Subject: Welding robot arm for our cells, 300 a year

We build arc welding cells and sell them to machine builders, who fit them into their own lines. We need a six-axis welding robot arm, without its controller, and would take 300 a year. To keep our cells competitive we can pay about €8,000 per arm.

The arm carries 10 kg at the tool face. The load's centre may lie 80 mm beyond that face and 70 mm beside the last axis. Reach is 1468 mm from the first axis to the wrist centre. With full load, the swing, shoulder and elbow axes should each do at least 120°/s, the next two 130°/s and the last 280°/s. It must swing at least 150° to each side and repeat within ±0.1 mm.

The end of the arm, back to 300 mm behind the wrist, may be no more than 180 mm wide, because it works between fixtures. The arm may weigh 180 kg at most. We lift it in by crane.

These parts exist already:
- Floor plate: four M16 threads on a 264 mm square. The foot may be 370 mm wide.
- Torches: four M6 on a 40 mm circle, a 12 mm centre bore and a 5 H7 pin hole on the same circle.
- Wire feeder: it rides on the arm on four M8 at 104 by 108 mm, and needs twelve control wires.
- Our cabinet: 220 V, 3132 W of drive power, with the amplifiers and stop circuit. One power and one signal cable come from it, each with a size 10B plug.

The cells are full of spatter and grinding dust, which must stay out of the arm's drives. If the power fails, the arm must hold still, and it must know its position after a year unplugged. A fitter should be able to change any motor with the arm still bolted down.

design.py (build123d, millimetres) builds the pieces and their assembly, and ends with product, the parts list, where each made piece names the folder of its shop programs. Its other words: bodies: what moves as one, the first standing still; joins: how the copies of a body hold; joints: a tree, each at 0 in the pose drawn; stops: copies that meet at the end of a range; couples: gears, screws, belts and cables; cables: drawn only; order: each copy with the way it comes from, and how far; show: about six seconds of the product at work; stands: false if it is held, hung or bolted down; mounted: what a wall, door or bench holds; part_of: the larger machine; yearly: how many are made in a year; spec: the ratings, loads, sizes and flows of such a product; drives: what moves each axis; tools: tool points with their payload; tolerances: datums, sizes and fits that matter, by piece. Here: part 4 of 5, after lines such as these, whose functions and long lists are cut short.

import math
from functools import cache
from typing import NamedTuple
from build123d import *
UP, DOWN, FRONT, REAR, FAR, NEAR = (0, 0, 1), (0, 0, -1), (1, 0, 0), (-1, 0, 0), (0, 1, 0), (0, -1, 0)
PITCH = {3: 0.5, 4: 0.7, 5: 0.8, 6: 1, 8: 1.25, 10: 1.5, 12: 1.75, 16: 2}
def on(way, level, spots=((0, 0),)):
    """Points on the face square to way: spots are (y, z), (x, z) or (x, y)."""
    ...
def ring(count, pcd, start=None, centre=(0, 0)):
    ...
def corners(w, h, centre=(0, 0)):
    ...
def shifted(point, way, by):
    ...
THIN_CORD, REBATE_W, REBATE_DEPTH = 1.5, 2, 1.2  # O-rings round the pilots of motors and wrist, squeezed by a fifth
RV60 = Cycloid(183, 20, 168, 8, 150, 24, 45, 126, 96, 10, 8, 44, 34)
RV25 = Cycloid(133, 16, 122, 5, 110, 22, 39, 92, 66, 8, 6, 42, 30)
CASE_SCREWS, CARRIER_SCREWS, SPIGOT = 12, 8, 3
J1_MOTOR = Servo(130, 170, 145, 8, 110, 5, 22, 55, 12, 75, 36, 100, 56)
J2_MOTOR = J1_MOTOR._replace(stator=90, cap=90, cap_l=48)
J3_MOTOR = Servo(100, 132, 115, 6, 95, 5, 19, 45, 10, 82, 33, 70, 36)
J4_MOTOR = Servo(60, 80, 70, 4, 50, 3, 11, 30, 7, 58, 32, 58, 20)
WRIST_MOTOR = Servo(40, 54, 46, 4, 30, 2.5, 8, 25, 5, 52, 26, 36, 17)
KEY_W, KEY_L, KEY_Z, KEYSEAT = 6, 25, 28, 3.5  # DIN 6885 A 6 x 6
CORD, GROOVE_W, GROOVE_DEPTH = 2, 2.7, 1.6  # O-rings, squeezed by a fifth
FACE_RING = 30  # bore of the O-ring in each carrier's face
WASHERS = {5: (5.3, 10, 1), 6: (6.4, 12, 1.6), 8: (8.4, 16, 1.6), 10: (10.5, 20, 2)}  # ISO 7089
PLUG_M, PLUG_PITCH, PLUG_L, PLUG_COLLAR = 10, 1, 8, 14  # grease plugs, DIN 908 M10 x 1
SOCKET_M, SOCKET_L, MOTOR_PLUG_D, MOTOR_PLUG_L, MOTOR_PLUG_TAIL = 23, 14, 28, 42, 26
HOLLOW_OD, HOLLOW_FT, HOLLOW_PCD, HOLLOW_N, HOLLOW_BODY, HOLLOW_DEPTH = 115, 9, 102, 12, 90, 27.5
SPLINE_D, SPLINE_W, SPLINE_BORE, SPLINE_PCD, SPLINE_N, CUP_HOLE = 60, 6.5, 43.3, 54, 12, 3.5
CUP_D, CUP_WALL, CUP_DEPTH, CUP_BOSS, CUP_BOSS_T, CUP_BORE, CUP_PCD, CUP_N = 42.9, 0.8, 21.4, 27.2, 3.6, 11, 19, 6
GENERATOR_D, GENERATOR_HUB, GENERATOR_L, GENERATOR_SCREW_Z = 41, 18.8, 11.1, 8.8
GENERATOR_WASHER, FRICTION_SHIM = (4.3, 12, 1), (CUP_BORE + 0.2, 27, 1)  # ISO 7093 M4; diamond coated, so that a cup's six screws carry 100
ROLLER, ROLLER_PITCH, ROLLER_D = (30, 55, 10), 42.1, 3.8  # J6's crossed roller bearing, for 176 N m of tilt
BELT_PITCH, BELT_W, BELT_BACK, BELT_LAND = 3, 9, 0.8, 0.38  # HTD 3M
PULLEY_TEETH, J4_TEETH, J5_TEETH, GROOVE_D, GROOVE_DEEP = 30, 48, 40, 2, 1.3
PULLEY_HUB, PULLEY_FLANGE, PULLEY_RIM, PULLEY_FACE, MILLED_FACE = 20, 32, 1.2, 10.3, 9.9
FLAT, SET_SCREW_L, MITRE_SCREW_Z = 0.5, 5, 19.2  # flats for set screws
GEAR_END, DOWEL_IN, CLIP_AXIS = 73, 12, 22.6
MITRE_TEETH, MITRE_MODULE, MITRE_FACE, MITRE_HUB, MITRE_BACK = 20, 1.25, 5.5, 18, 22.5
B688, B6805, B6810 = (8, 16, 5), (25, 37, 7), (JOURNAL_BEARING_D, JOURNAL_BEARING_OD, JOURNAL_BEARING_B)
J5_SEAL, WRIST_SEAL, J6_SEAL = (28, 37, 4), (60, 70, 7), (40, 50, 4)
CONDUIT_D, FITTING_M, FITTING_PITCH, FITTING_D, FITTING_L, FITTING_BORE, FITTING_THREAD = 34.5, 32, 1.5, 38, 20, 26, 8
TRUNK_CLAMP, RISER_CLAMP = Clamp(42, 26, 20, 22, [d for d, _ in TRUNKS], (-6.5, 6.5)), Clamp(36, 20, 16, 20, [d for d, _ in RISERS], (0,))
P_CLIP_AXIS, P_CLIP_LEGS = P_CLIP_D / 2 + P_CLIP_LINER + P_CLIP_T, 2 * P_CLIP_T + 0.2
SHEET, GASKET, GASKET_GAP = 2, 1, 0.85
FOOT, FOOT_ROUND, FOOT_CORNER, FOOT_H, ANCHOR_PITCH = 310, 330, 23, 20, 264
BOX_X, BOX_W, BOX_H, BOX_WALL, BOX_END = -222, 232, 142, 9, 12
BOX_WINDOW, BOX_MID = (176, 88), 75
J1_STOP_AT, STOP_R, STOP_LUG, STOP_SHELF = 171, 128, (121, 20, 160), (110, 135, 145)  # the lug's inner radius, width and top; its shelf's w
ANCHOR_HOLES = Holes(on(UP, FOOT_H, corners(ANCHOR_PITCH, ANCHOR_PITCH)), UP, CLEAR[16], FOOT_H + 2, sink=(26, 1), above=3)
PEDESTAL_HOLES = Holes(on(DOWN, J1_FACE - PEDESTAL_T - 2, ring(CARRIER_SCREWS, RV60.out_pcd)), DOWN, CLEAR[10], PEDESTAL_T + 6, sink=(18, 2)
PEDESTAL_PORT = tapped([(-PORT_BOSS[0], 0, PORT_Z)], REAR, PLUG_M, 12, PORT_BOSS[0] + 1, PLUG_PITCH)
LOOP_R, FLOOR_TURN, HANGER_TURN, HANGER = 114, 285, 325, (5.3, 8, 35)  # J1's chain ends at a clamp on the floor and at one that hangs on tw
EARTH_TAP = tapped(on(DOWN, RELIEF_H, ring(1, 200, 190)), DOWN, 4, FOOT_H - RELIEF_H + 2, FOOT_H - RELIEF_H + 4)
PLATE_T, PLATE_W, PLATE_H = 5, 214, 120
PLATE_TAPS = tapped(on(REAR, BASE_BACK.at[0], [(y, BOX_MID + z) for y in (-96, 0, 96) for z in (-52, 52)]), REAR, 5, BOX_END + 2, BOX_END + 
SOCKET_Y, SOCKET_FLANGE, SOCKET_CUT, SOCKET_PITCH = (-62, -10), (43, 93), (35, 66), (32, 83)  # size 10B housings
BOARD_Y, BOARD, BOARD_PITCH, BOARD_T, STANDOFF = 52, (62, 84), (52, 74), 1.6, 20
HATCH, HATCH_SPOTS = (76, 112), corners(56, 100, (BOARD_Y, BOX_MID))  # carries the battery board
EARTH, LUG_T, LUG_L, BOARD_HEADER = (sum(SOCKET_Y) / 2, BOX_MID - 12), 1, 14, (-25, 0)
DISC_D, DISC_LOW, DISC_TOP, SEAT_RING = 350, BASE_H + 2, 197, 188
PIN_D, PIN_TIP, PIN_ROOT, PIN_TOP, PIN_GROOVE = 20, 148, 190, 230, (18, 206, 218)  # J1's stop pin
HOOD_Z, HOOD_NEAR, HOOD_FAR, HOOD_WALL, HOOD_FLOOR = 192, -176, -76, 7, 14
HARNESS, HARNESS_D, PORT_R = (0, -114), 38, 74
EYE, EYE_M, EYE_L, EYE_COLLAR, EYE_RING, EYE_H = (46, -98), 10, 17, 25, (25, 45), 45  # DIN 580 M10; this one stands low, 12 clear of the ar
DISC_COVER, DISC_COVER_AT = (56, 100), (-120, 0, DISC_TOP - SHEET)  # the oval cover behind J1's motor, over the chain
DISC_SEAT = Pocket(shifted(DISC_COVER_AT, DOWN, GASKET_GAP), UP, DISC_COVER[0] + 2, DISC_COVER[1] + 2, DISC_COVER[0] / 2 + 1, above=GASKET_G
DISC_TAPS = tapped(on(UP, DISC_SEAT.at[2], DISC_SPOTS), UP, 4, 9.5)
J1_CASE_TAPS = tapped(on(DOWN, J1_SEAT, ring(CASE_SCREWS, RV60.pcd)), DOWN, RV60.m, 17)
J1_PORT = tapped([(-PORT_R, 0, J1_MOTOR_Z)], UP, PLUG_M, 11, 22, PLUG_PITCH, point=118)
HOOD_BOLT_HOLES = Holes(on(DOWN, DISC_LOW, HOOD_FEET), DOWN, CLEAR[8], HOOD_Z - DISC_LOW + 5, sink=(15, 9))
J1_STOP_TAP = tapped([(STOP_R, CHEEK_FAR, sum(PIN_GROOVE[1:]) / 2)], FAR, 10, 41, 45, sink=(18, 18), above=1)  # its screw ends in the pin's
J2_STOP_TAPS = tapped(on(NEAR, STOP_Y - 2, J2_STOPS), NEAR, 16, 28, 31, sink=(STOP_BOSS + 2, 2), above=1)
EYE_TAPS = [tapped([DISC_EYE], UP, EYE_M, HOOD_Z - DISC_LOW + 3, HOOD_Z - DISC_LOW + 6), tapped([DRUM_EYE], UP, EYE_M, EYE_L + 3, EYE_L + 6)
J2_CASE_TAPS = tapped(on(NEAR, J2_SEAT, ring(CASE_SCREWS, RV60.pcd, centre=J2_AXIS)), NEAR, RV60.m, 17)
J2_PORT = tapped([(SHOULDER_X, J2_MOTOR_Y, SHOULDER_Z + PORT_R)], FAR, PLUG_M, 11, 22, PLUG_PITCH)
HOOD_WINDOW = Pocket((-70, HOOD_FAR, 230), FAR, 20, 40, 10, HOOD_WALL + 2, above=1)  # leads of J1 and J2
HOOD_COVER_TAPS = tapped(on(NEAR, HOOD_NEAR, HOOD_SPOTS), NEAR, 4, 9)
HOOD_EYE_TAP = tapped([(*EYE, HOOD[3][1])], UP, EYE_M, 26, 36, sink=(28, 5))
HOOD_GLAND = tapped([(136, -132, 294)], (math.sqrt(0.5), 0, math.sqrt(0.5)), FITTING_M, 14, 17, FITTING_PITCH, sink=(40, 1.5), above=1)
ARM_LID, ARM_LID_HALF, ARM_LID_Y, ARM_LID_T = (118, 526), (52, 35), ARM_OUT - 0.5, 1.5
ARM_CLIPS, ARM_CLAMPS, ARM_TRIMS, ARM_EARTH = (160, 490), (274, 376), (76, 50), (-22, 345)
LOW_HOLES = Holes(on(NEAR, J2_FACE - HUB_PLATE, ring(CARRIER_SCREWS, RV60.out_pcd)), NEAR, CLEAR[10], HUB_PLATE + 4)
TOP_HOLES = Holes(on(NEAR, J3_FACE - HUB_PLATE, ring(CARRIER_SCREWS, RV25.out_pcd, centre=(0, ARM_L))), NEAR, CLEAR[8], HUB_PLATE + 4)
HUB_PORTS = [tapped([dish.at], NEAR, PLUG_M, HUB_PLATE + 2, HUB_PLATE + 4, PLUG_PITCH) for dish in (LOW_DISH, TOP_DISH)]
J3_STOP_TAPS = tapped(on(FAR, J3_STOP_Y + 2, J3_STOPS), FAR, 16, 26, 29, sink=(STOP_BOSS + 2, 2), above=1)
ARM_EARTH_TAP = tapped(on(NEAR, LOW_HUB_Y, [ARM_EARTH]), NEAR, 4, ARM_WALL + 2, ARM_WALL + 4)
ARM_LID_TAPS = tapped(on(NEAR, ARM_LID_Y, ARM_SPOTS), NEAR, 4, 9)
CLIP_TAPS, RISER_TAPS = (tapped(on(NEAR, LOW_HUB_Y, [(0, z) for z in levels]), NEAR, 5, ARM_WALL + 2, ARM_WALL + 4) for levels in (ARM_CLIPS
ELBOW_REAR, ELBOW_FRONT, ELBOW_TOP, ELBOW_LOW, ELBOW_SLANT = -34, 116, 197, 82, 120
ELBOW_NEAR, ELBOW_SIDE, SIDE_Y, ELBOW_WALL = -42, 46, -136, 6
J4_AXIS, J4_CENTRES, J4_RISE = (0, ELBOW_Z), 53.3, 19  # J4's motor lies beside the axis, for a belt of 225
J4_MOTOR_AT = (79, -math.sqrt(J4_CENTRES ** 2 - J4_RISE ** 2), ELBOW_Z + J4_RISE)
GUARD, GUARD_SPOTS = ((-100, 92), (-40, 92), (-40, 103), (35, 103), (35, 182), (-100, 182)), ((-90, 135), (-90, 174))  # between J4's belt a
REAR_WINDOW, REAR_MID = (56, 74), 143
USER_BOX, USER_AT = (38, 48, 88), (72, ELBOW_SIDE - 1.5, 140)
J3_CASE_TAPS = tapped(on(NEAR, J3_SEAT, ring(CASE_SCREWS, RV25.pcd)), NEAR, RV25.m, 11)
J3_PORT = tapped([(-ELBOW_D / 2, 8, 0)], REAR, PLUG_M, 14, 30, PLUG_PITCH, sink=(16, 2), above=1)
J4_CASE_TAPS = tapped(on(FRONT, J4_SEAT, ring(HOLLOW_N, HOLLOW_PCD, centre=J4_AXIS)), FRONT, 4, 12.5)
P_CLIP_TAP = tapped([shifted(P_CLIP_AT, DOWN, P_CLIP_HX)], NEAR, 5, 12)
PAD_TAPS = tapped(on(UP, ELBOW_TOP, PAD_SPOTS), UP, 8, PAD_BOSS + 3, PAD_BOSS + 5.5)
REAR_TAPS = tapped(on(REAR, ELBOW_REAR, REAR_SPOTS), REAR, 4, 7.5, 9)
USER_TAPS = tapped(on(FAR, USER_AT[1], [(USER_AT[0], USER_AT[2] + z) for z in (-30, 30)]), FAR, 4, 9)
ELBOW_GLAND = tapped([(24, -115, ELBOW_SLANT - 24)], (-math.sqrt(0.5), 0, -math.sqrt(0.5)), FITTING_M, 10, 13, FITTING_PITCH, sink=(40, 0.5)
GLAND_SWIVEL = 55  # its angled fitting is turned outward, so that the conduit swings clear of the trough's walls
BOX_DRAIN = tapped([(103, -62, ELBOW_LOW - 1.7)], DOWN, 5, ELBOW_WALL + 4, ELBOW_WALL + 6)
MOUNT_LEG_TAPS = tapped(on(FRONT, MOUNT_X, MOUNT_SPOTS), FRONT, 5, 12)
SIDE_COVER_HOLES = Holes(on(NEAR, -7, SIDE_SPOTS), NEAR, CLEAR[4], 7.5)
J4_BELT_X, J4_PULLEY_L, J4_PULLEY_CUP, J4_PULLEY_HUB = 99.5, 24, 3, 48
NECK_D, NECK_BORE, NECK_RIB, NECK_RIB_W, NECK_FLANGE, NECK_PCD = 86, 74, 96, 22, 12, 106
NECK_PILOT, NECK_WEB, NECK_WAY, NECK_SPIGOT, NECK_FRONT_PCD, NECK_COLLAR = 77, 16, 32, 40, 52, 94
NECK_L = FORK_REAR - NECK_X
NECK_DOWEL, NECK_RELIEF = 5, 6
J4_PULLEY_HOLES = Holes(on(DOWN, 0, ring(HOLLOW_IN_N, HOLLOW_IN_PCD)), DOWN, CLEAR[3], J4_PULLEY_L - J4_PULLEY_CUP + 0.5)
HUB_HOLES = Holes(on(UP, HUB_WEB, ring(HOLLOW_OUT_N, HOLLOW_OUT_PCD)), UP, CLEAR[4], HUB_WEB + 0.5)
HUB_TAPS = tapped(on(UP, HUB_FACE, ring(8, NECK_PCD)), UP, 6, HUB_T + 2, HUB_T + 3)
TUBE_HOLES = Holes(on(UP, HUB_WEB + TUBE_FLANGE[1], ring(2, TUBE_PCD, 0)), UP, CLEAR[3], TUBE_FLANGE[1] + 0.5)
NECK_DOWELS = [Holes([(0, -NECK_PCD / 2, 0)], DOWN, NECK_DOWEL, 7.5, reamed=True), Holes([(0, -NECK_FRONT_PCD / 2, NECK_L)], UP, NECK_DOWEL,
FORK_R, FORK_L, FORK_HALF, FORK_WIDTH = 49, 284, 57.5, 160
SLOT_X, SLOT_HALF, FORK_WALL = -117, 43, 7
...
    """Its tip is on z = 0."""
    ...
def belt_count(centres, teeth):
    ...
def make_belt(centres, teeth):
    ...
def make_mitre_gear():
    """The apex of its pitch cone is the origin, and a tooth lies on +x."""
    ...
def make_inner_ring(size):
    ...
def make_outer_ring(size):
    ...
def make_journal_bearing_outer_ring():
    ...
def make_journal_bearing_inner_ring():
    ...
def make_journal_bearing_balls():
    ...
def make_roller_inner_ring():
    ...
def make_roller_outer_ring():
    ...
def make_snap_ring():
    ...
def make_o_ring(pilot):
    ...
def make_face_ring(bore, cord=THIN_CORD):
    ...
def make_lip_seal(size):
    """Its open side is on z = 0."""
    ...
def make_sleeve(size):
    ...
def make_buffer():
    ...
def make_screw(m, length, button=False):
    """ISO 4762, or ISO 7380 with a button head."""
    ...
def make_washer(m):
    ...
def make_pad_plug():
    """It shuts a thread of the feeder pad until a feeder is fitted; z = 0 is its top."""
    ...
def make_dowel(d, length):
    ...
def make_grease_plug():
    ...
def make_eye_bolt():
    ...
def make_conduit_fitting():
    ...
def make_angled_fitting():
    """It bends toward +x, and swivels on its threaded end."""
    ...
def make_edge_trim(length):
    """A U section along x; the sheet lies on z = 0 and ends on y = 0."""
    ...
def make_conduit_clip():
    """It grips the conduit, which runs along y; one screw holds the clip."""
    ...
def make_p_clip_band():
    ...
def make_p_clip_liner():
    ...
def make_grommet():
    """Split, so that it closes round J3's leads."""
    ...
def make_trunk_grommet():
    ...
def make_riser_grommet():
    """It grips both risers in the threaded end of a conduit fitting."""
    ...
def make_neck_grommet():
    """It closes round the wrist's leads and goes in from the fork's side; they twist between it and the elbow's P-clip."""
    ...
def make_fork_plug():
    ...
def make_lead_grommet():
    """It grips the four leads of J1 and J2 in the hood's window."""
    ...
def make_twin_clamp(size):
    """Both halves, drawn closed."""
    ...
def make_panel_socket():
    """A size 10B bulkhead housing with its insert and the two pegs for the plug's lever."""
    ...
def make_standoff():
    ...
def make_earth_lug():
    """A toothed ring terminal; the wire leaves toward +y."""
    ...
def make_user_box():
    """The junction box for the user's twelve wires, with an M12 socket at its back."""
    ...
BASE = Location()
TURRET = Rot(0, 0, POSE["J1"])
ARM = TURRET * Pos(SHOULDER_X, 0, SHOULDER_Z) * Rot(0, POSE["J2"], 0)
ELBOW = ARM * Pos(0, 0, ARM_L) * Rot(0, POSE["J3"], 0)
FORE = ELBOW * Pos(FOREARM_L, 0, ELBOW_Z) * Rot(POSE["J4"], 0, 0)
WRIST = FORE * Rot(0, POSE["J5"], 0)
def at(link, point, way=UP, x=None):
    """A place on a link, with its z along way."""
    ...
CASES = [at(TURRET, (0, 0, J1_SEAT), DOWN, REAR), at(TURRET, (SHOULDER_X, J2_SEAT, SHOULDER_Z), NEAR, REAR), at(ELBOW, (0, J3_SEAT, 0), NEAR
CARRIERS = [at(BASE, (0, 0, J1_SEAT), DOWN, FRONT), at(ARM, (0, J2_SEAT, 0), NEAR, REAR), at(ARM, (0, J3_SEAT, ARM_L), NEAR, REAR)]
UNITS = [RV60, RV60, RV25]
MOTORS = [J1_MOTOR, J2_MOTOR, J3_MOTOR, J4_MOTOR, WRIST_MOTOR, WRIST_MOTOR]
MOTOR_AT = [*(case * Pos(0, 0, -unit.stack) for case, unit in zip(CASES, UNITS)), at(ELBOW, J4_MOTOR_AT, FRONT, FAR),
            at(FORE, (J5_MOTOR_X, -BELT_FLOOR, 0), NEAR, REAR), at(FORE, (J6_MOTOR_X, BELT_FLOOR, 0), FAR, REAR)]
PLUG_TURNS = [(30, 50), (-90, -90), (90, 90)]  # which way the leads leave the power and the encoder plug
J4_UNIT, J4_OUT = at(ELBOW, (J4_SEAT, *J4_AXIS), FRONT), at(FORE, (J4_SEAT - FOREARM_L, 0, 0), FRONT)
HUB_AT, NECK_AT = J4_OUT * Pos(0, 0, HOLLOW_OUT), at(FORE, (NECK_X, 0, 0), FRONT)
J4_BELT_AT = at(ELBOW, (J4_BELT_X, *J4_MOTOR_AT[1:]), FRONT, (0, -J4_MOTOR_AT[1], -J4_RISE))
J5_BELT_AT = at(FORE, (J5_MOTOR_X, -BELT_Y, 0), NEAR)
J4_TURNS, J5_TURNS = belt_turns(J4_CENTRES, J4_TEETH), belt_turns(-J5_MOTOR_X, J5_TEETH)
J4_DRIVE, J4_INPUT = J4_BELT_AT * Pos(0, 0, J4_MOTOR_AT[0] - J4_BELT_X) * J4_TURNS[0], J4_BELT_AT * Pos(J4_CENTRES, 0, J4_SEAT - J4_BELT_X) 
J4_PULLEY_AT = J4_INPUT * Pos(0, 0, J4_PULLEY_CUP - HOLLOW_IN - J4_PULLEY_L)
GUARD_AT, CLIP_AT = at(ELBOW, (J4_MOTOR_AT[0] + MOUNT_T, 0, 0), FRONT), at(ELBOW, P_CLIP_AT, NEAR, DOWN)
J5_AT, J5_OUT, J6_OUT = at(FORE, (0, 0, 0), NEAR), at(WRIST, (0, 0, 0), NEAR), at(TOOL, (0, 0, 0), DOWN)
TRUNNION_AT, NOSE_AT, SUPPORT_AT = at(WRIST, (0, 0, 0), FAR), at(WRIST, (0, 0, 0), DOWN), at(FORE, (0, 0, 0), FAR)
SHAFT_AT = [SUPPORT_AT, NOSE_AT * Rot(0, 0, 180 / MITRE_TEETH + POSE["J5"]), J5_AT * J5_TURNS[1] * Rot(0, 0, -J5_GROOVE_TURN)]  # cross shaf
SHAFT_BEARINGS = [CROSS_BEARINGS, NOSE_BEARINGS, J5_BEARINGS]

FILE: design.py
SPLINE_AT, CUP_AT, GENERATOR_AT = ([j5 * Pos(0, 0, J5_SEAT), at(j6, (0, 0, J6_SEAT), DOWN)] for j5, j6 in ((J5_AT, NOSE_AT), (J5_OUT, J6_OUT), (SHAFT_AT[2], SHAFT_AT[1])))
CUP_RING_AT = [place * Pos(0, 0, CUP_BOSS_T - CUP_DEPTH) for place in CUP_AT]
J5_PULLEY_AT, FLANGE_AT = SHAFT_AT[2] * Pos(0, 0, J5_PULLEY_Y), J6_OUT * Pos(0, 0, J6_FACE)
ROTOR_AT = [*MOTOR_AT[:3], J4_DRIVE, J5_BELT_AT * Pos(0, 0, BELT_FLOOR - BELT_Y) * J5_TURNS[0], MOTOR_AT[5]]
PULLEY_AT = [*(place * Pos(0, 0, PULLEY_Y - BELT_FLOOR) for place in ROTOR_AT[4:]), SUPPORT_AT * Pos(0, 0, PULLEY_Y)]
J4_SMALL_AT = J4_DRIVE * Pos(0, 0, J4_BELT_X - J4_MOTOR_AT[0] - PULLEY_HUB_L - PULLEY_RIM - PULLEY_FACE / 2)
PLATE_AT, REAR_PLATE_AT = at(BASE, (BOX_X, 0, 0), FRONT), at(ELBOW, (ELBOW_REAR - GASKET_GAP, 0, 0), FRONT)
CLAMPS_AT = [at(link * Rot(0, 0, turn), (LOOP_R, 0, z), UP, REAR) for link, turn, z in ((BASE, FLOOR_TURN, FOOT_H), (TURRET, HANGER_TURN, DISC_LOW - HANGER[2] - TRUNK_CLAMP.h))]
CLAMP_SPOTS = [(0, y) for y in TRUNK_CLAMP.screws]
HATCH_AT = PLATE_AT * Pos(0, 0, -PLATE_T - GASKET_GAP)
BOARD_AT = HATCH_AT * Pos(BOARD_Y, BOX_MID, STANDOFF)
LUGS_AT = [PLATE_AT * Pos(*EARTH) * Rot(0, 0, 180), Pos(*EARTH_TAP.points[0][:2], FOOT_H) * Rot(0, 0, 90), at(ARM, ARM_EARTH_TAP.points[0], NEAR) * Rot(0, 0, 180)]
TRIMS_AT = [at(ARM, (0, ARM_LID_Y, z), NEAR, x) for z, x in zip(ARM_LID, (FRONT, REAR))]
SOCKET_AT = [at(PLATE_AT, (y, BOX_MID, -PLATE_T), DOWN) for y in SOCKET_Y]
COVER_AT = [FORE * Rot(turn, 0, 0) * Pos(0, -FORK_HALF - GASKET_GAP, 0) for turn in (0, 180)]
SIDE_COVER_AT = ELBOW * Pos(0, SIDE_Y - GASKET_GAP, 0)
MOTOR_PLATE_AT = [at(FORE, (x, s * BELT_FLOOR, 0), way) for (way, s), x in zip(SIDES, (J5_MOTOR_X, J6_MOTOR_X))]


def seats(link, holes, lift=0):
    """Places at the mouths of holes (in their counterbores), lifted by what is clamped there."""
    return [at(link, shifted(p, holes.way, lift - (holes.sink[1] if holes.sink else 0)), holes.way) for p in holes.points]


def circle(place, z, spots, way=UP):
    return [at(place, (*spot, z), way) for spot in spots]


def motor_screws(k):
    return circle(MOTOR_AT[k], -MOTORS[k].flange, motor_spots(MOTORS[k]), DOWN)


def plug_at(k, power):
    return at(MOTOR_AT[k], shifted(socket_place(MOTORS[k], power), FRONT, 4), FRONT) * Rot(0, 0, PLUG_TURNS[k][not power])


def set_screw_at(place, z, shaft=B688[0], way=FRONT):
    """A shaft's flat lies on its +x."""
    return at(place, shifted((0, 0, z), way, shaft / 2 - FLAT * (way == FRONT)), way)


FITTINGS_AT = [*seats(TURRET, HOOD_GLAND), ELBOW * plane(shifted(ELBOW_GLAND.points[0], ELBOW_GLAND.way, -ELBOW_GLAND.sink[1]), ELBOW_GLAND.way).location * Rot(0, 0, 90 + GLAND_SWIVEL)]
EYES_AT = [place for tap in (HOOD_EYE_TAP, *EYE_TAPS) for place in seats(TURRET, tap)]
BUFFERS_AT = seats(TURRET, J2_STOP_TAPS) + seats(ARM, J3_STOP_TAPS)
RISER_GROMMETS_AT = [at(link, shifted(gland.points[0], gland.way, -gland.sink[1] - FITTING_THREAD), tuple(-w for w in gland.way)) for link, gland in ((TURRET, HOOD_GLAND), (ELBOW, ELBOW_GLAND))]
FORK_SEATS = [at(FORE, point, FRONT) for point in on(FRONT, FORK_SEAT.at[0], ring(6, NECK_FRONT_PCD, 0))]
GREASE_PLUGS_AT = [seats(*port)[0] for port in ((BASE, PEDESTAL_PORT), (TURRET, J1_PORT), (TURRET, J2_PORT), (ARM, HUB_PORTS[0]), (ARM, HUB_PORTS[1]), (ELBOW, J3_PORT),
                                                   (WRIST, WRIST_PORTS[0]), (WRIST, WRIST_PORTS[1]))]
SET_SCREWS_AT = {"Set screw": [*(set_screw_at(p, PULLEY_SCREW_Z) for p in PULLEY_AT), set_screw_at(J4_SMALL_AT, PULLEY_SCREW_Z, J4_MOTOR.shaft), *(set_screw_at(p, MITRE_SCREW_Z) for p in SHAFT_AT[:2])],
                 "Hub set screw": [*(set_screw_at(p, GENERATOR_SCREW_Z, way=tap.way) for p in GENERATOR_AT for tap in GENERATOR_TAPS), set_screw_at(J5_PULLEY_AT, J5_PULLEY_TAP.points[0][2])]}
# name: thread, length, places; button heads are those of the sheet covers and the board. Those of reducers and links are class 12.9.
# All but the covers' and the earth screws go in with thread locker.
SCREWS = {
    "Anchor screw": (16, FOOT_H - ANCHOR_HOLES.sink[1], seats(BASE, ANCHOR_HOLES)),  # the thread in the bed of the cell is left off
    "J1 carrier screw": (10, 35, seats(BASE, PEDESTAL_HOLES)),
    "Clamp screw": (5, 30, circle(CLAMPS_AT[0], TRUNK_CLAMP.h, CLAMP_SPOTS)),
    "Hanger screw": (5, 65, circle(CLAMPS_AT[1], 0, CLAMP_SPOTS, DOWN)),
    "Disc cover screw": (4, 10, seats(TURRET, DISC_TAPS, SHEET + GASKET_GAP)),
    "Plate screw": (5, 12, seats(BASE, PLATE_TAPS, PLATE_T + GASKET_GAP)),
    "Socket screw": (4, 8, [p for place in SOCKET_AT for p in circle(place, 4, corners(*SOCKET_PITCH))]),
    "Earth screw": (4, 5, [place * Pos(0, 0, LUG_T) for place in LUGS_AT]),
    "Hatch screw": (4, 8, circle(HATCH_AT, -SHEET, HATCH_SPOTS, DOWN)),
    "Board screw": (3, 6, circle(BOARD_AT, BOARD_T, corners(*BOARD_PITCH)) + circle(BOARD_AT, -STANDOFF - SHEET, corners(*BOARD_PITCH), DOWN)),
    "Hood screw": (8, 30, seats(TURRET, HOOD_BOLT_HOLES)),
    "Stop screw": (10, 20, [at(TURRET, (STOP_R, PIN_GROOVE[0] / 2 + 20, J1_STOP_TAP.points[0][2]), FAR)]),
    "J2 stop screw": (16, 20, BUFFERS_AT[:2]),
    "Case screw": (8, 35, seats(TURRET, J1_CASE_TAPS, RV60.flange) + seats(TURRET, J2_CASE_TAPS, RV60.flange)),
    "Motor screw": (8, 22, motor_screws(0) + motor_screws(1)),

    "Hood cover screw": (4, 10, seats(TURRET, HOOD_COVER_TAPS, SHEET + GASKET_GAP)),
    "Gear screw": (6, 30, [MOTOR_AT[k] * Pos(0, 0, GEAR_END) for k in (0, 1)]),
    "J3 gear screw": (6, 40, [MOTOR_AT[2] * Pos(0, 0, GEAR_END)]),
    "J2 carrier screw": (10, 30, seats(ARM, LOW_HOLES, WASHERS[10][2])),
    "J3 carrier screw": (8, 25, seats(ARM, TOP_HOLES, WASHERS[8][2])),
    "J3 stop screw": (16, 20, BUFFERS_AT[2:]),
    "Arm cover screw": (4, 8, seats(ARM, ARM_LID_TAPS, ARM_LID_T)),
    "Clip screw": (5, 10, seats(ARM, CLIP_TAPS, 2)),
    "Riser screw": (5, 25, seats(ARM, RISER_TAPS, RISER_CLAMP.h)),
    "J3 case screw": (5, 25, seats(ELBOW, J3_CASE_TAPS, RV25.flange)),
    "J3 motor screw": (6, 20, motor_screws(2)),
    "J4 case screw": (4, 20, seats(ELBOW, J4_CASE_TAPS, HOLLOW_FT)),
    "J4 motor screw": (4, 12, motor_screws(3)),
    "Mount screw": (5, 16, seats(ELBOW, MOUNT_LEG_TAPS, ELBOW_WALL + WASHERS[5][2])),
    "J4 pulley screw": (3, 25, seats(J4_PULLEY_AT, J4_PULLEY_HOLES)),
    "Guard screw": (4, 8, circle(GUARD_AT, SHEET, GUARD_SPOTS)),
    "P-clip screw": (5, 12, seats(ELBOW, P_CLIP_TAP, P_CLIP_LEGS)),
    "Elbow cover screw": (4, 16, seats(SIDE_COVER_AT, SIDE_COVER_HOLES)),
    "Rear plate screw": (4, 8, seats(ELBOW, REAR_TAPS, SHEET + GASKET_GAP)),
    "User box screw": (4, 10, seats(ELBOW, USER_TAPS, 4)),
    "Drain screw": (5, 6, seats(ELBOW, BOX_DRAIN)),
    "Hub screw": (4, 14, seats(HUB_AT, HUB_HOLES)),
    "Tube screw": (3, 8, seats(HUB_AT, TUBE_HOLES)),
    "Neck screw": (6, 22, seats(HUB_AT, HUB_TAPS, NECK_FLANGE)),
    "Fork screw": (6, 30, [place * Pos(0, 0, WASHERS[6][2]) for place in FORK_SEATS]),
    "Cheek screw": (3, 16, seats(J5_AT, CAP_HOLES)),
    "Seat screw": (3, 14, seats(SUPPORT_AT, SEAT_HOLES)),
    "Wrist motor screw": (4, 10, motor_screws(4) + motor_screws(5)),
    "Motor plate screw": (4, 12, [p for taps in MOTOR_PLATE_TAPS for p in seats(FORE, taps, MOTOR_PLATE[2])]),
    "Fork cover screw": (4, 14, [p for place in COVER_AT for p in seats(place, COVER_HOLES)]),
    "Spline screw": (3, 14, [p for place in SPLINE_AT for p in circle(place, SPLINE_W, ring(SPLINE_N, SPLINE_PCD, 0))]),
    "Cup screw": (3, 16, [p for place in CUP_RING_AT for p in seats(place, CUP_RING_HOLES)]),
    "Cartridge screw": (3, 10, seats(NOSE_AT, CARTRIDGE_HOLES)),
    "Trunnion screw": (3, 14, seats(TRUNNION_AT, TRUNNION_HOLES)),
    "Generator screw": (4, 10, [at(place, (0, 0, -GENERATOR_WASHER[2]), DOWN) for place in GENERATOR_AT]),
    "Cap screw": (4, 30, seats(WRIST, NOSE_TAPS, J6_COLLAR - NOSE_END)),
    "Flange screw": (4, 20, seats(FLANGE_AT, FLANGE_HOLES)),
}
BUTTONS = ("Board screw", "Hatch screw", "Disc cover screw", "Hood cover screw", "Arm cover screw", "Clip screw", "Rear plate screw", "Drain screw")
PAINTED = ("J2 stop screw", "J3 stop screw", "Mount screw", "J2 carrier screw", "J3 carrier screw", "Neck screw", "Cap screw")


def placed(part, places):
    return [place * part for place in places]


def screws(name):
    m, length, places = SCREWS[name]
    return placed(make_screw(m, length, name in BUTTONS), places)


if __name__ == "__main__":
    shaft_bearings = [place * Pos(0, 0, z) for place, levels in zip(SHAFT_AT, SHAFT_BEARINGS) for z in levels]
    assembly = Compound(children=[
        BASE * make_base(),  # Base-1
        PLATE_AT * make_connector_plate(),  # Connector plate-1
        HATCH_AT * make_battery_hatch(),  # Battery hatch-1
        PLATE_AT * Pos(0, 0, (GASKET_GAP - GASKET) / 2) * make_plate_gasket(),  # Plate gasket-1
        HATCH_AT * Pos(0, 0, (GASKET_GAP - GASKET) / 2) * make_hatch_gasket(),  # Hatch gasket-1
        *placed(make_earth_lug(), LUGS_AT),  # Earth lug
        SOCKET_AT[0] * make_panel_socket(),  # Power socket-1
        SOCKET_AT[1] * make_panel_socket(),  # Signal socket-1
        *placed(make_standoff(), circle(BOARD_AT, -STANDOFF, corners(*BOARD_PITCH))),  # Standoff
        BOARD_AT * make_battery_board(),  # Battery board-1
        *placed(make_twin_clamp(TRUNK_CLAMP), CLAMPS_AT),  # Trunk clamp
        *placed(make_sleeve(HANGER), circle(CLAMPS_AT[1], TRUNK_CLAMP.h, CLAMP_SPOTS)),  # Hanger sleeve
        TURRET * make_turret(),  # Turret-1
        TURRET * Pos(0, 0, DISC_COVER_AT[2]) * make_disc_cover(),  # Disc cover-1
        TURRET * Pos(0, 0, DISC_SEAT.at[2] + (GASKET_GAP - GASKET) / 2) * make_disc_gasket(),  # Disc gasket-1
        TURRET * make_hood(),  # Hood-1
        at(TURRET, (*HARNESS, HOOD_Z + HOOD_FLOOR)) * make_trunk_grommet(),  # Trunk grommet-1
        at(TURRET, HOOD_WINDOW.at, FAR) * make_lead_grommet(),  # Lead grommet-1
        at(TURRET, (0, HOOD_NEAR + (GASKET - GASKET_GAP) / 2, 0), NEAR) * make_hood_gasket(),  # Hood gasket-1
        at(TURRET, (0, HOOD_NEAR - GASKET_GAP, 0), NEAR) * make_hood_cover(),  # Hood cover-1
        *placed(make_eye_bolt(), EYES_AT),  # Eye bolt
        TURRET * Pos(STOP_R, 0, 0) * make_stop_pin(),  # Stop pin-1
        *placed(make_buffer(), BUFFERS_AT),  # Buffer
        FITTINGS_AT[0] * make_conduit_fitting(),  # Conduit fitting-1
        FITTINGS_AT[1] * make_angled_fitting(),  # Angled conduit fitting-1
        *placed(make_riser_grommet(), RISER_GROMMETS_AT),  # Riser grommet
        *placed(make_grease_plug(), GREASE_PLUGS_AT),  # Grease plug
        CASES[0] * make_cycloid_case(RV60),  # J1 reducer case-1
        CARRIERS[0] * make_cycloid_carrier(RV60),  # J1 reducer carrier-1
        MOTOR_AT[0] * make_input_gear(RV60, J1_MOTOR),  # J1 input gear-1
        CASES[1] * make_cycloid_case(RV60),  # J2 reducer case-1
        CARRIERS[1] * make_cycloid_carrier(RV60),  # J2 reducer carrier-1
        MOTOR_AT[1] * make_input_gear(RV60, J2_MOTOR),  # J2 input gear-1
        CASES[2] * make_cycloid_case(RV25),  # J3 reducer case-1
        CARRIERS[2] * make_cycloid_carrier(RV25),  # J3 reducer carrier-1
        MOTOR_AT[2] * make_input_gear(RV25, J3_MOTOR),  # J3 input gear-1
        *placed(make_dowel(RV60.dowel, 20), [place * Pos(RV60.out_pcd / 2, 0, RV60.out - DOWEL_IN) for place in CARRIERS[:2]]),  # Carrier dowel
        CARRIERS[2] * Pos(RV25.out_pcd / 2, 0, RV25.out - DOWEL_IN) * make_dowel(RV25.dowel, 20),  # J3 dowel-1
        *placed(make_o_ring(RV60.pilot), [place * Pos(0, 0, -6) for place in CASES[:2]]),  # Reducer O-ring
        CASES[2] * Pos(0, 0, -6) * make_o_ring(RV25.pilot),  # J3 reducer O-ring-1
        *placed(make_face_ring(J1_MOTOR.pilot), [place * Pos(0, 0, REBATE_DEPTH / 2) for place in MOTOR_AT[:2]]),  # Motor O-ring
        MOTOR_AT[2] * Pos(0, 0, REBATE_DEPTH / 2) * make_face_ring(J3_MOTOR.pilot),  # J3 motor O-ring-1
        *placed(make_face_ring(FACE_RING, CORD), [place * Pos(0, 0, unit.out - GROOVE_DEPTH + CORD / 2) for place, unit in zip(CARRIERS, UNITS)]),  # Carrier O-ring
        *placed(make_key(), [MOTOR_AT[k] * Pos(MOTORS[k].shaft / 2 - KEYSEAT, 0, KEY_Z) for k in range(3)]),  # Key
        MOTOR_AT[0] * make_stator(J1_MOTOR),  # J1 stator-1
        ROTOR_AT[0] * make_rotor(J1_MOTOR),  # J1 rotor-1
        MOTOR_AT[0] * make_brake(J1_MOTOR),  # J1 brake-1
        MOTOR_AT[0] * make_encoder(J1_MOTOR),  # J1 encoder-1
        MOTOR_AT[1] * make_stator(J2_MOTOR),  # J2 stator-1
        ROTOR_AT[1] * make_rotor(J2_MOTOR),  # J2 rotor-1
        MOTOR_AT[1] * make_brake(J2_MOTOR),  # J2 brake-1
        MOTOR_AT[1] * make_encoder(J2_MOTOR),  # J2 encoder-1
        MOTOR_AT[2] * make_stator(J3_MOTOR),  # J3 stator-1
        ROTOR_AT[2] * make_rotor(J3_MOTOR),  # J3 rotor-1
        MOTOR_AT[2] * make_brake(J3_MOTOR),  # J3 brake-1
        MOTOR_AT[2] * make_encoder(J3_MOTOR),  # J3 encoder-1
        MOTOR_AT[3] * make_stator(J4_MOTOR),  # J4 stator-1
        ROTOR_AT[3] * make_rotor(J4_MOTOR),  # J4 rotor-1
        MOTOR_AT[3] * make_brake(J4_MOTOR),  # J4 brake-1
        MOTOR_AT[3] * make_encoder(J4_MOTOR),  # J4 encoder-1
        *placed(make_stator(WRIST_MOTOR), MOTOR_AT[4:]),  # Wrist stator
        *placed(make_rotor(WRIST_MOTOR), ROTOR_AT[4:]),  # Wrist rotor
        *placed(make_brake(WRIST_MOTOR), MOTOR_AT[4:]),  # Wrist brake
        *placed(make_encoder(WRIST_MOTOR), MOTOR_AT[4:]),  # Wrist encoder
        *placed(make_motor_plug(), [plug_at(k, True) for k in range(3)]),  # Power plug
        *placed(make_motor_plug(), [plug_at(k, False) for k in range(3)]),  # Encoder plug
        ARM * make_upper_arm(),  # Upper arm-1
        at(ARM, (0, ARM_LID_Y, 0), NEAR) * make_arm_cover(),  # Arm cover-1
        TRIMS_AT[0] * make_edge_trim(ARM_TRIMS[0]),  # Lower edge trim-1
        TRIMS_AT[1] * make_edge_trim(ARM_TRIMS[1]),  # Upper edge trim-1
        *placed(make_conduit_clip(), seats(ARM, CLIP_TAPS)),  # Conduit clip
        *placed(make_twin_clamp(RISER_CLAMP), seats(ARM, RISER_TAPS)),  # Riser clamp
        *placed(make_washer(10), seats(ARM, LOW_HOLES)),  # J2 washer
        *placed(make_washer(8), seats(ARM, TOP_HOLES)),  # J3 washer
        ELBOW * make_elbow_housing(),  # Elbow housing-1
        *placed(make_pad_plug(), seats(ELBOW, PAD_TAPS)),  # Pad plug
        *placed(make_washer(5), seats(ELBOW, MOUNT_LEG_TAPS, ELBOW_WALL)),  # Mount washer
        at(ELBOW, (0, SIDE_Y + (GASKET - GASKET_GAP) / 2, 0), NEAR) * make_elbow_gasket(),  # Elbow gasket-1
        SIDE_COVER_AT * make_elbow_cover(),  # Elbow cover-1
        REAR_PLATE_AT * make_rear_plate(),  # Rear plate-1
        REAR_PLATE_AT * Pos(0, 0, (GASKET_GAP - GASKET) / 2) * make_rear_gasket(),  # Rear gasket-1
        REAR_PLATE_AT * Pos(0, REAR_MID, -SHEET) * make_grommet(),  # Grommet-1
        at(ELBOW, USER_AT, FAR) * make_user_box(),  # User box-1
        ELBOW * make_j4_motor_mount(),  # J4 motor mount-1
        GUARD_AT * make_belt_guard(),  # Belt guard-1
        CLIP_AT * make_p_clip_band(),  # P-clip band-1
        CLIP_AT * make_p_clip_liner(),  # P-clip liner-1
        J4_SMALL_AT * make_pulley(J4_MOTOR.shaft),  # J4 motor pulley-1
        J4_BELT_AT * make_belt(J4_CENTRES, J4_TEETH),  # J4 belt-1
        J4_PULLEY_AT * make_j4_pulley(),  # J4 pulley-1
        J4_UNIT * make_hollow_housing(),  # J4 reducer housing-1
        J4_OUT * make_hollow_output(),  # J4 reducer output-1
        J4_INPUT * make_hollow_input(),  # J4 reducer input-1
        HUB_AT * make_forearm_hub(),  # Forearm hub-1
        HUB_AT * make_guide_tube(),  # Guide tube-1
        NECK_AT * make_neck(),  # Neck-1
        *placed(make_dowel(NECK_DOWEL, 12), [NECK_AT * Pos(shifted(pin.points[0], DOWN, 6)) for pin in NECK_DOWELS]),  # Neck dowel
        NECK_AT * Pos(0, 0, NECK_L + SPIGOT - 0.5) * make_neck_grommet(),  # Neck grommet-1
        FORE * make_fork(),  # Fork-1
        *placed(make_washer(6), FORK_SEATS),  # Fork washer
        at(FORE, (SLOT_X, 0, 0), FRONT) * make_fork_plug(),  # Fork plug-1
        *placed(make_fork_gasket(), [at(place, (0, (GASKET + GASKET_GAP) / 2, 0), NEAR) for place in COVER_AT]),  # Fork gasket
        *placed(make_fork_cover(), COVER_AT),  # Fork cover
        *placed(make_motor_plate(), MOTOR_PLATE_AT),  # Motor plate
        *placed(make_pulley(WRIST_MOTOR.shaft), PULLEY_AT),  # Pulley
        *placed(make_set_screw(4), SET_SCREWS_AT["Set screw"]),  # Set screw
        *placed(make_set_screw(3), SET_SCREWS_AT["Hub set screw"]),  # Hub set screw
        J5_BELT_AT * make_belt(-J5_MOTOR_X, J5_TEETH),  # J5 belt-1
        at(FORE, (J6_MOTOR_X, BELT_Y, 0), FAR) * make_belt(-J6_MOTOR_X, PULLEY_TEETH),  # J6 belt-1
        J5_AT * make_j5_housing(),  # J5 housing-1
        J5_AT * make_j5_cap(),  # J5 cap-1
        J5_AT * Pos(0, 0, CAP_JOINT + REBATE_DEPTH / 2) * make_face_ring(CAP_PILOT),  # J5 O-ring-1
        SHAFT_AT[2] * make_j5_shaft(),  # J5 shaft-1
        SHAFT_AT[2] * Pos(0, 0, CAP_END) * make_sleeve(PULLEY_RING),  # Pulley ring-1
        J5_PULLEY_AT * make_j5_pulley(),  # J5 pulley-1
        SPLINE_AT[0] * make_circular_spline(),  # J5 circular spline-1
        CUP_AT[0] * make_flexspline(),  # J5 flexspline-1
        GENERATOR_AT[0] * make_wave_generator(),  # J5 wave generator-1
        J5_AT * Pos(0, 0, JOURNAL) * make_journal_bearing_inner_ring(),  # Journal inner ring-1
        J5_AT * Pos(0, 0, JOURNAL) * make_journal_bearing_balls(),  # Journal balls-1
        J5_OUT * Pos(0, 0, JOURNAL) * make_journal_bearing_outer_ring(),  # Journal outer ring-1
        J5_OUT * Pos(0, 0, WRIST_HALF - WRIST_SEAL[2]) * make_lip_seal(WRIST_SEAL),  # Wrist seal-1
        SUPPORT_AT * make_bearing_seat(),  # Bearing seat-1
        at(FORE, (0, J5_SEAL_Y + J5_SEAL[2], 0), NEAR) * make_lip_seal(J5_SEAL),  # J5 seal-1
        SUPPORT_AT * Pos(0, 0, SUPPORT_Y) * make_outer_ring(B6805),  # Support outer ring-1
        SUPPORT_AT * Pos(0, 0, SUPPORT_Y) * make_inner_ring(B6805),  # Support inner ring-1
        SUPPORT_AT * Pos(0, 0, SUPPORT_Y + B6805[2]) * make_sleeve(SUPPORT_SHIM),  # Support shim-1
        WRIST * make_wrist_body(),  # Wrist body-1
        TRUNNION_AT * make_trunnion(),  # Trunnion-1
        TRUNNION_AT * Pos(0, 0, TRUNNION_FLANGE[0] - REBATE_DEPTH / 2) * make_face_ring(WRIST_ROOM),  # Trunnion O-ring-1
        NOSE_AT * make_cartridge(),  # Cartridge-1
        SHAFT_AT[0] * make_bevel_shaft(),  # Bevel shaft-1
        SHAFT_AT[1] * make_nose_shaft(),  # Nose shaft-1
        *placed(make_mitre_gear(), SHAFT_AT[:2]),  # Mitre gear

        *placed(make_sleeve(GEAR_RING), [*(place * Pos(0, 0, MITRE_BACK) for place in SHAFT_AT[:2]), GENERATOR_AT[1] * Pos(0, 0, GENERATOR_L)]),  # Gear ring
        *placed(make_outer_ring(B688), shaft_bearings),  # Shaft outer ring
        *placed(make_inner_ring(B688), shaft_bearings),  # Shaft inner ring
        shaft_bearings[0] * Pos(0, 0, B688[2]) * make_bearing_spacer(),  # Bearing spacer-1
        shaft_bearings[2] * Pos(0, 0, B688[2]) * make_nose_spacer(),  # Nose spacer-1
        *placed(make_snap_ring(), [shaft_bearings[k] * Pos(0, 0, B688[2] + (RING_SLOT - RING_T) / 2) for k in (1, 3, 4)]),  # Snap ring
        NOSE_AT * make_j6_housing(),  # J6 housing-1
        NOSE_AT * Pos(0, 0, NOSE_END - REBATE_DEPTH / 2) * make_face_ring(SPLINE_D),  # Nose O-ring-1
        NOSE_AT * make_j6_bearing_cap(),  # J6 bearing cap-1
        NOSE_AT * Pos(0, 0, J6_JOINT + REBATE_DEPTH / 2) * make_face_ring(ROLLER[1]),  # J6 O-ring-1
        NOSE_AT * Pos(0, 0, J6_END - J6_SEAL[2]) * make_lip_seal(J6_SEAL),  # J6 seal-1
        NOSE_AT * Pos(0, 0, ROLLER_Z) * make_roller_outer_ring(),  # Roller outer ring-1
        J6_OUT * Pos(0, 0, ROLLER_Z) * make_roller_inner_ring(),  # Roller inner ring-1
        SPLINE_AT[1] * make_circular_spline(),  # J6 circular spline-1
        CUP_AT[1] * make_flexspline(),  # J6 flexspline-1
        GENERATOR_AT[1] * make_wave_generator(),  # J6 wave generator-1
        *placed(make_sleeve(GENERATOR_WASHER), [place * Pos(0, 0, -GENERATOR_WASHER[2]) for place in GENERATOR_AT]),  # Generator washer
        *placed(make_cup_ring(), CUP_RING_AT),  # Cup ring
        *placed(make_friction_shim(), [place * Pos(0, 0, -CUP_DEPTH - FRICTION_SHIM[2]) for place in CUP_AT]),  # Friction shim
        J6_OUT * Pos(0, 0, CLAMP_DISC_Z) * make_clamp_disc(),  # Clamp disc-1
        J6_OUT * make_output_hub(),  # Output hub-1
        *placed(make_dowel(*DISC_DOWEL), [J6_OUT * Pos(*spot, CLAMP_DISC_Z + DISC_DOWEL_SUNK) for spot in DISC_DOWEL_SPOTS]),  # Disc dowel
        FLANGE_AT * make_tool_flange(),  # Tool flange-1
        *screws("Anchor screw"),  # Anchor screw
        *screws("J1 carrier screw"),  # J1 carrier screw
        *screws("Clamp screw"),  # Clamp screw
        *screws("Hanger screw"),  # Hanger screw
        *screws("Disc cover screw"),  # Disc cover screw
        *screws("Plate screw"),  # Plate screw
        *screws("Socket screw"),  # Socket screw
        *screws("Earth screw"),  # Earth screw
        *screws("Hatch screw"),  # Hatch screw
        *screws("Board screw"),  # Board screw
        *screws("Hood screw"),  # Hood screw
        *screws("Stop screw"),  # Stop screw
        *screws("J2 stop screw"),  # J2 stop screw
        *screws("Case screw"),  # Case screw
        *screws("Motor screw"),  # Motor screw
        *screws("Hood cover screw"),  # Hood cover screw
        *screws("Gear screw"),  # Gear screw
        *screws("J3 gear screw"),  # J3 gear screw
        *screws("J2 carrier screw"),  # J2 carrier screw
        *screws("J3 carrier screw"),  # J3 carrier screw
        *screws("J3 stop screw"),  # J3 stop screw
        *screws("Arm cover screw"),  # Arm cover screw
        *screws("Clip screw"),  # Clip screw
        *screws("Riser screw"),  # Riser screw
        *screws("J3 case screw"),  # J3 case screw
        *screws("J3 motor screw"),  # J3 motor screw
        *screws("J4 case screw"),  # J4 case screw
        *screws("J4 motor screw"),  # J4 motor screw
        *screws("Mount screw"),  # Mount screw
        *screws("J4 pulley screw"),  # J4 pulley screw
        *screws("Guard screw"),  # Guard screw
        *screws("P-clip screw"),  # P-clip screw
        *screws("Elbow cover screw"),  # Elbow cover screw
        *screws("Rear plate screw"),  # Rear plate screw
        *screws("User box screw"),  # User box screw
        *screws("Drain screw"),  # Drain screw
        *screws("Hub screw"),  # Hub screw
        *screws("Tube screw"),  # Tube screw
        *screws("Neck screw"),  # Neck screw
        *screws("Fork screw"),  # Fork screw
        *screws("Cheek screw"),  # Cheek screw
        *screws("Seat screw"),  # Seat screw
        *screws("Wrist motor screw"),  # Wrist motor screw
        *screws("Motor plate screw"),  # Motor plate screw
        *screws("Fork cover screw"),  # Fork cover screw
        *screws("Spline screw"),  # Spline screw
        *screws("Cup screw"),  # Cup screw
        *screws("Cartridge screw"),  # Cartridge screw
        *screws("Trunnion screw"),  # Trunnion screw
        *screws("Generator screw"),  # Generator screw
        *screws("Cap screw"),  # Cap screw
        *screws("Flange screw"),  # Flange screw
    ])


# ---------------------------------------------------------------- the product
BLUE = "#0a28e0 paint"


def world(link, point):
    return [round(v, 3) for v in (link * Pos(point)).position]


def heading(link, way):
    return [round(v, 5) for v in (link * Pos(Vector(way).normalized())).position - link.position]


def copies(name, *numbers):
    """Names of copies; without numbers, all of a kind of screw."""
    return [f"{name}-{n}" for n in numbers or (range(1, len(SCREWS[name][2]) + 1) if name in SCREWS else [1])]


def some(name, first, last):
    return copies(name, *range(first, last + 1))


def every(*names):
    return [copy for name in names for copy in copies(name)]


def thread(d, start, way, depth, pitch=0, male=False):
    return {"male": male, "d": d, "pitch": pitch or PITCH[d], "from": list(start), "to": list(shifted(start, way, -depth))}


def threads(*cuts):
    return [thread(c.d, p, c.way, c.depth, c.pitch) for c in cuts for p in c.points]


def made(name, material, finish=BLUE):
    return {name: {"folder": name.lower().replace(" ", "_"), "material": material, "finish": finish}}


def bought(what, material, finish, grams, *tappings, **more):
    return {"bought": what, "material": material, "finish": finish, "grams": grams, **({"threads": [t for group in tappings for t in group]} if tappings else {}), **more}


def cycloid_pieces(axis, unit, what, grams, gear):
    return {f"{axis} reducer case": bought(what, "alloy steel", "grey steel", round(0.4 * grams)),
            f"{axis} reducer carrier": bought(what, "alloy steel", "bright steel", round(0.57 * grams), threads(carrier_taps(unit))),
            f"{axis} input gear": bought(what, "alloy steel", "blackened steel", gear)}


def motor_pieces(axis, motor, what, grams):
    big = motor.w >= 100
    what += ", with " + "oil seal, " * big + "thermal protector, 24 V brake and absolute encoder"
    socket = lambda power: [[thread(SOCKET_M, shifted(socket_place(motor, power), FRONT, SOCKET_L), FRONT, SOCKET_L - 4, 1, True)]] * big
    return {f"{axis} stator": bought(what, "steel", "black paint", round(0.5 * grams)),
            f"{axis} rotor": bought(what, "steel", "bright steel", round(0.24 * grams), *[threads(end_tap(motor))] * big),
            f"{axis} brake": bought(what, "steel", "black paint", round(0.2 * grams), *socket(True)),
            f"{axis} encoder": bought(what, "aluminium", "black paint", round(0.06 * grams), *socket(False))}


def cup_pieces(axis, ratio, rated):
    what = f"strain wave reducer, cup component set 17, {ratio} to 1, {rated} N m"
    return {f"{axis} circular spline": bought(what, "cast iron", "grey steel", 75), f"{axis} flexspline": bought(what, "alloy steel", "bright steel", 30),
            f"{axis} wave generator": bought(what, "bearing steel", "bright steel", 45, threads(*GENERATOR_TAPS))}


def ring_pieces(name, what, grams):
    return {f"{name} {part} ring": bought(what, "bearing steel", "bright steel", round(share * grams, 1)) for part, share in (("inner", 0.4), ("outer", 0.6))}


def bearing_pieces(name, code, size, grams):
    return ring_pieces(name, f"ball bearing {code}, sealed both sides, {size[0]} x {size[1]} x {size[2]}", grams)


def seal_piece(size, grams):
    return bought(f"rotary shaft seal {size[0]} x {size[1]} x {size[2]}, nbr", "rubber", "black rubber", grams)


def set_screw_piece(m):
    return bought(f"set screw M{m} x {SET_SCREW_L}, flat point", "steel 45H", "black steel", m / 10, [thread(m, (0, 0, SET_SCREW_L), UP, SET_SCREW_L, male=True)])


def belt_piece(centres, teeth):
    count = belt_count(centres, teeth)
    return bought(f"timing belt round-tooth 3 mm, 9 wide, endless, {BELT_PITCH * count} long, {count} teeth", "rubber", "black rubber", round(0.06 * count), flexible=True)


def pulley_piece(bore):
    return bought(f"timing pulley HTD 3M, 30 teeth, 9 mm belt, bore {bore}", "aluminium 6061", "aluminium", 24, [thread(4, (PULLEY_HUB / 2, 0, PULLEY_SCREW_Z), FRONT, (PULLEY_HUB - bore) / 2)])


def o_ring_piece(pilot):
    return bought(f"O-ring {pilot - 2 * GROOVE_DEPTH:.0f} x {CORD}, NBR 70", "rubber NBR", "black rubber", 1.5)


# The output seals of J1 to J4 have a second lip against dust. They lie inside the bought reducers and are not drawn.
HOLLOW = "strain wave reducer, hollow unit 25, 50 to 1, 39 N m, bore 29, with dust-lipped output seal"
PLUG_THREAD = [thread(SOCKET_M, (0, 0, 0), DOWN, SOCKET_L - 4, 1)]
# The A356 castings are ordered from the foundry in T6: solution treated, quenched and aged before they are machined.
PIECES = {
    **made("Base", "ductile iron"), **made("Turret", "ductile iron"),
    **{k: v for name in ("Hood", "Upper arm", "Elbow housing", "Elbow cover", "Neck", "Fork", "Fork cover", "Wrist body") for k, v in made(name, "aluminium A356").items()},
    **{k: v for name in ("Battery hatch", "Disc cover", "Hood cover", "Arm cover", "Rear plate", "Belt guard") for k, v in made(name, "steel DC01").items()},
    **{k: v for name in ("Hood gasket", "Elbow gasket", "Fork gasket", "Plate gasket", "Hatch gasket", "Disc gasket", "Rear gasket") for k, v in made(name, "rubber NBR", "black rubber").items()},
    **{k: v for name in ("J4 motor mount", "J4 pulley", "J5 pulley", "J5 cap", "Bearing seat", "Cartridge", "Bearing spacer", "Nose spacer") for k, v in made(name, "aluminium 6061-T6", "aluminium").items()},
    **{k: v for name in ("J5 housing", "J5 shaft", "Trunnion", "Bevel shaft", "Nose shaft", "Cup ring", "Clamp disc", "Output hub") for k, v in made(name, "steel C45", "bright steel").items()},
    **made("J6 housing", "aluminium 6061-T6"), **made("J6 bearing cap", "aluminium 6061-T6"),
    **made("Connector plate", "mild steel S235"), **made("Forearm hub", "steel C45"), **made("Guide tube", "acetal (POM)", "white plastic"), **made("Motor plate", "mild steel S235", "zinc steel"),
    **made("Tool flange", "alloy steel 42CrMo4", "blackened steel"), **made("Battery board", "FR4", "green"), **made("Stop pin", "structural steel S355", "zinc steel"),
    **cycloid_pieces("J1", RV60, "cycloidal reducer size 60, 81 to 1, 600 N m, with main bearings, dust-lipped output seal and input gear", 9600, 240),
    **cycloid_pieces("J2", RV60, "cycloidal reducer size 60, 121 to 1, 600 N m, with main bearings, dust-lipped output seal and input gear", 9600, 240),
    **cycloid_pieces("J3", RV25, "cycloidal reducer size 25, 126 to 1, 245 N m, with main bearings, dust-lipped output seal and input gear", 4000, 190),
    **motor_pieces("J1", J1_MOTOR, "AC servo motor 130 frame, 220 V 850 W, 5.4 N m at 1500 rpm, 3000 rpm at most", 7500),
    **motor_pieces("J2", J2_MOTOR, "AC servo motor 130 frame, 220 V 1300 W, 8.3 N m at 1500 rpm, 3000 rpm at most", 9000),
    **motor_pieces("J3", J3_MOTOR, "AC servo motor 100 frame, 220 V 600 W, 1.9 N m, 3000 rpm", 4200),
    **motor_pieces("J4", J4_MOTOR, "AC servo motor 60 frame, 220 V 200 W, 0.64 N m, 3000 rpm", 1400),
    **motor_pieces("Wrist", WRIST_MOTOR, "AC servo motor 40 frame, 220 V 100 W, 0.32 N m at 3000 rpm, 5000 rpm at most", 640),
    "J4 reducer housing": bought(HOLLOW, "alloy steel", BLUE, 1428),
    "J4 reducer output": bought(HOLLOW, "bearing steel", "bright steel", 420, threads(HOLLOW_OUT_TAPS)),
    "J4 reducer input": bought(HOLLOW, "alloy steel", "bright steel", 200, threads(HOLLOW_IN_TAPS)),
    **cup_pieces("J5", 120, 24), **cup_pieces("J6", 80, 22),
    "J4 belt": belt_piece(J4_CENTRES, J4_TEETH), "J5 belt": belt_piece(-J5_MOTOR_X, J5_TEETH), "J6 belt": belt_piece(-J6_MOTOR_X, PULLEY_TEETH),
    "Pulley": pulley_piece(WRIST_MOTOR.shaft), "J4 motor pulley": pulley_piece(J4_MOTOR.shaft),
    "Mitre gear": bought("mitre gear, module 1.25, 20 teeth, bore 8, hardened", "alloy steel", "blackened steel", 24, [thread(4, (MITRE_HUB / 2, 0, MITRE_SCREW_Z), FRONT, 5)]),
    "Set screw": set_screw_piece(4), "Hub set screw": set_screw_piece(3),
    **bearing_pieces("Shaft", "688-2RS C3", B688, 4), **bearing_pieces("Support", "6805-2RS", B6805, 22),
    **{f"Journal {part}": bought("thin section bearing 50 x 65 x 7, radial, 6.1 kN", material, finish, grams)
       for part, material, finish, grams in (("outer ring", "bearing steel", "ground steel", 23.6), ("inner ring", "bearing steel", "ground steel", 20.7), ("balls", "steel balls in a brass cage", "brass", 6.9))},
    **ring_pieces("Roller", "crossed roller bearing 30 x 55 x 10, split outer ring, 8.36 kN", 120),
    "Gear ring": bought("precision spacer ring 8 x 10 x 3, hardened and ground", "bearing steel", "bright steel", 0.7),
    "Pulley ring": bought("precision spacer ring 8 x 10 x 1, hardened and ground", "bearing steel", "bright steel", 0.2),
    "Support shim": bought("bearing shim for a bore of 37, 0.5 thick", "spring steel", "bright steel", 1.2),
    "Friction shim": bought("friction shim, diamond coated, for the cup of a size 17 strain wave set", "steel", "grey steel", 3.3),
    "Generator washer": bought("large or penny washer ISO7093 M4, 12 x 1, zinc steel", "steel", "zinc steel", 0.8),
    "Snap ring": bought("snap ring for bores SB 16, circlip without lugs", "spring steel", "black steel", 0.6, flexible=True),
    "Key": bought("parallel key DIN 6885 A 6 x 6 x 25", "steel C45", "bright steel", 7),
    "Carrier dowel": {"bought": "ISO2338 8x20"}, "J3 dowel": {"bought": "ISO2338 6x20"}, "Neck dowel": {"bought": "ISO2338 5x12"}, "Disc dowel": {"bought": "ISO2338 4x8"},
    "Reducer O-ring": o_ring_piece(RV60.pilot), "J3 reducer O-ring": o_ring_piece(RV25.pilot),
    **{f"{name} O-ring": {"bought": f"ORING {bore}x{THIN_CORD}"} for name, bore in (("Motor", J1_MOTOR.pilot), ("J3 motor", J3_MOTOR.pilot), ("J5", CAP_PILOT), ("Trunnion", WRIST_ROOM), ("Nose", SPLINE_D), ("J6", ROLLER[1]))},
    "J5 seal": seal_piece(J5_SEAL, 3), "Wrist seal": seal_piece(WRIST_SEAL, 14), "J6 seal": seal_piece(J6_SEAL, 5),
    "Buffer": bought("buffer ring 24 x 38 x 16, polyurethane 90 Shore A", "TPU", "#0a28e0 plastic", 13),
    "Fork plug": bought("blanking plug 66, rubber", "rubber", "#0a28e0 plastic", 14),
    **{f"{end} edge trim": bought(f"self-gripping edge trim for sheet of 1.5, {length} long", "rubber EPDM", "black rubber", 1) for end, length in zip(("Lower", "Upper"), ARM_TRIMS)},
    "Grease plug": bought("screw plug DIN908 M10x1 with captive sealing ring", "steel", "black steel", 7, [thread(PLUG_M, (0, 0, 0), UP, PLUG_L, PLUG_PITCH, True)]),
    "Eye bolt": bought("eye bolt DIN 580 M10, 230 kg", "steel", "zinc steel", 110, [thread(EYE_M, (0, 0, 0), UP, EYE_L, male=True)]),
    "Conduit fitting": bought("conduit fitting M32 x 1.5 for AD 34.5", "PA6", "black plastic", 16, [thread(FITTING_M, (0, 0, 0), UP, FITTING_THREAD, FITTING_PITCH, True)]),
    "Angled conduit fitting": bought("swivel conduit fitting M32 x 1.5, 45 degrees, for AD 34.5", "PA6", "black plastic", 26, [thread(FITTING_M, (0, 0, 0), UP, FITTING_THREAD, FITTING_PITCH, True)]),
    "Conduit clip": bought("conduit clip for AD 34.5, with a locking rib", "PA6", "black plastic", 6),
    "Grommet": bought("split rubber grommet 44 for sheet of 2, strain relief for two cables of 6", "rubber", "black rubber", 12),
    "Trunk grommet": bought("split rubber grommet 38, strain relief for two cables, 14 and 13", "rubber", "black rubber", 16),
    "Lead grommet": bought("split rubber grommet, oval 20 x 40, strain relief for four cables, 6 to 9", "rubber", "black rubber", 7),
    "Neck grommet": bought("split rubber grommet 32, cable clamp for four cables of 4.5", "rubber", "black rubber", 10),
    "Riser grommet": bought("split rubber grommet 26, strain relief for two cables, 11 and 9", "rubber", "black rubber", 5),
    "Trunk clamp": bought("twin cable clamp for 14 and 13, end link of an energy chain", "PA6", "black plastic", 18),
    "Riser clamp": bought("twin cable clamp for 11 and 9", "PA6", "black plastic", 9),
    "P-clip band": bought("P-clip 10 mm, band 12 wide, rubber-lined steel, M5", "zinc steel", "zinc steel", 5.4),
    "P-clip liner": bought("P-clip 10 mm, band 12 wide, rubber-lined steel, M5", "rubber", "black rubber", 1.1, flexible=True),
    "Hanger sleeve": bought("spacer sleeve 8 x 35 for M5", "steel", "zinc steel", 8),
    "Power plug": bought("angled motor plug M23, keyed, 6 poles, 30 A 630 V", "aluminium", "black paint", 70, PLUG_THREAD),
    "Encoder plug": bought("angled encoder plug M23, keyed, 7 poles, shielded", "aluminium", "black paint", 60, PLUG_THREAD),
    "Power socket": bought("heavy connector, bulkhead housing 10B, 42 poles and earth, 10 A 250 V, coded A", "aluminium", "grey paint", 190),
    "Signal socket": bought("heavy connector, bulkhead housing 10B, 42 poles and earth, 10 A 250 V, coded B", "aluminium", "grey paint", 180),
    "User box": bought("junction box with M12 socket, 12 poles", "aluminium", "dark grey paint", 170),
    "Standoff": bought("hexagon standoff M3 x 20, tapped through, brass", "brass", "brass", 3, [thread(3, (0, 0, STANDOFF), UP, STANDOFF)]),
    "Earth lug": bought("toothed ring terminal M4 for 2.5 mm2", "copper", "tin", 1),
    "J2 washer": {"bought": "ISO7089 M10", "finish": BLUE}, "J3 washer": {"bought": "ISO7089 M8", "finish": BLUE}, "Mount washer": {"bought": "ISO7089 M5", "finish": BLUE},
    "Fork washer": {"bought": "ISO7089 M6"},
    "Pad plug": {"bought": "ISO4026 M8x8", "finish": BLUE}, "Carrier O-ring": {"bought": f"ORING {FACE_RING}x{CORD}"},
    **{name: {"bought": f"ISO{7380 if name in BUTTONS else 4762} M{m}x{length}", "finish": BLUE if name in PAINTED else "black steel"} for name, (m, length, _) in SCREWS.items()},
}
PIECES["Anchor screw"] = bought("anchor screw M16, socket head, class 10.9, drawn down to the floor", "alloy steel", "black steel", 85, [thread(16, (0, 0, 0), UP, FOOT_H - 1, male=True)], hosted=True)


def motor(name, n=1, rotor=True):
    return [f"{name} {part}-{n}" for part in ("stator", "brake", "encoder", "rotor")[:3 + rotor]]


BODIES = {
    "base": every("Base", "J1 reducer carrier"),
    "turret": [*every("Turret", "Hood", "Hood gasket", "Hood cover", "Conduit fitting", "Trunk grommet", "Lead grommet", "J1 reducer case", "J2 reducer case", "Hood screw", "Stop screw", "Case screw", "Motor screw", "Hood cover screw",
                      "Stop pin", "J2 stop screw", "Disc gasket", "Disc cover", "Disc cover screw", "Hanger screw"), "Trunk clamp-2", "Riser grommet-1", *copies("Hanger sleeve", 1, 2),
               *motor("J1", rotor=False), *motor("J2", rotor=False), *copies("Grease plug", 2, 3), *some("Eye bolt", 1, 3),
               *(c for name in ("Buffer", "Reducer O-ring", "Motor O-ring", "Power plug", "Encoder plug") for c in copies(name, 1, 2))],
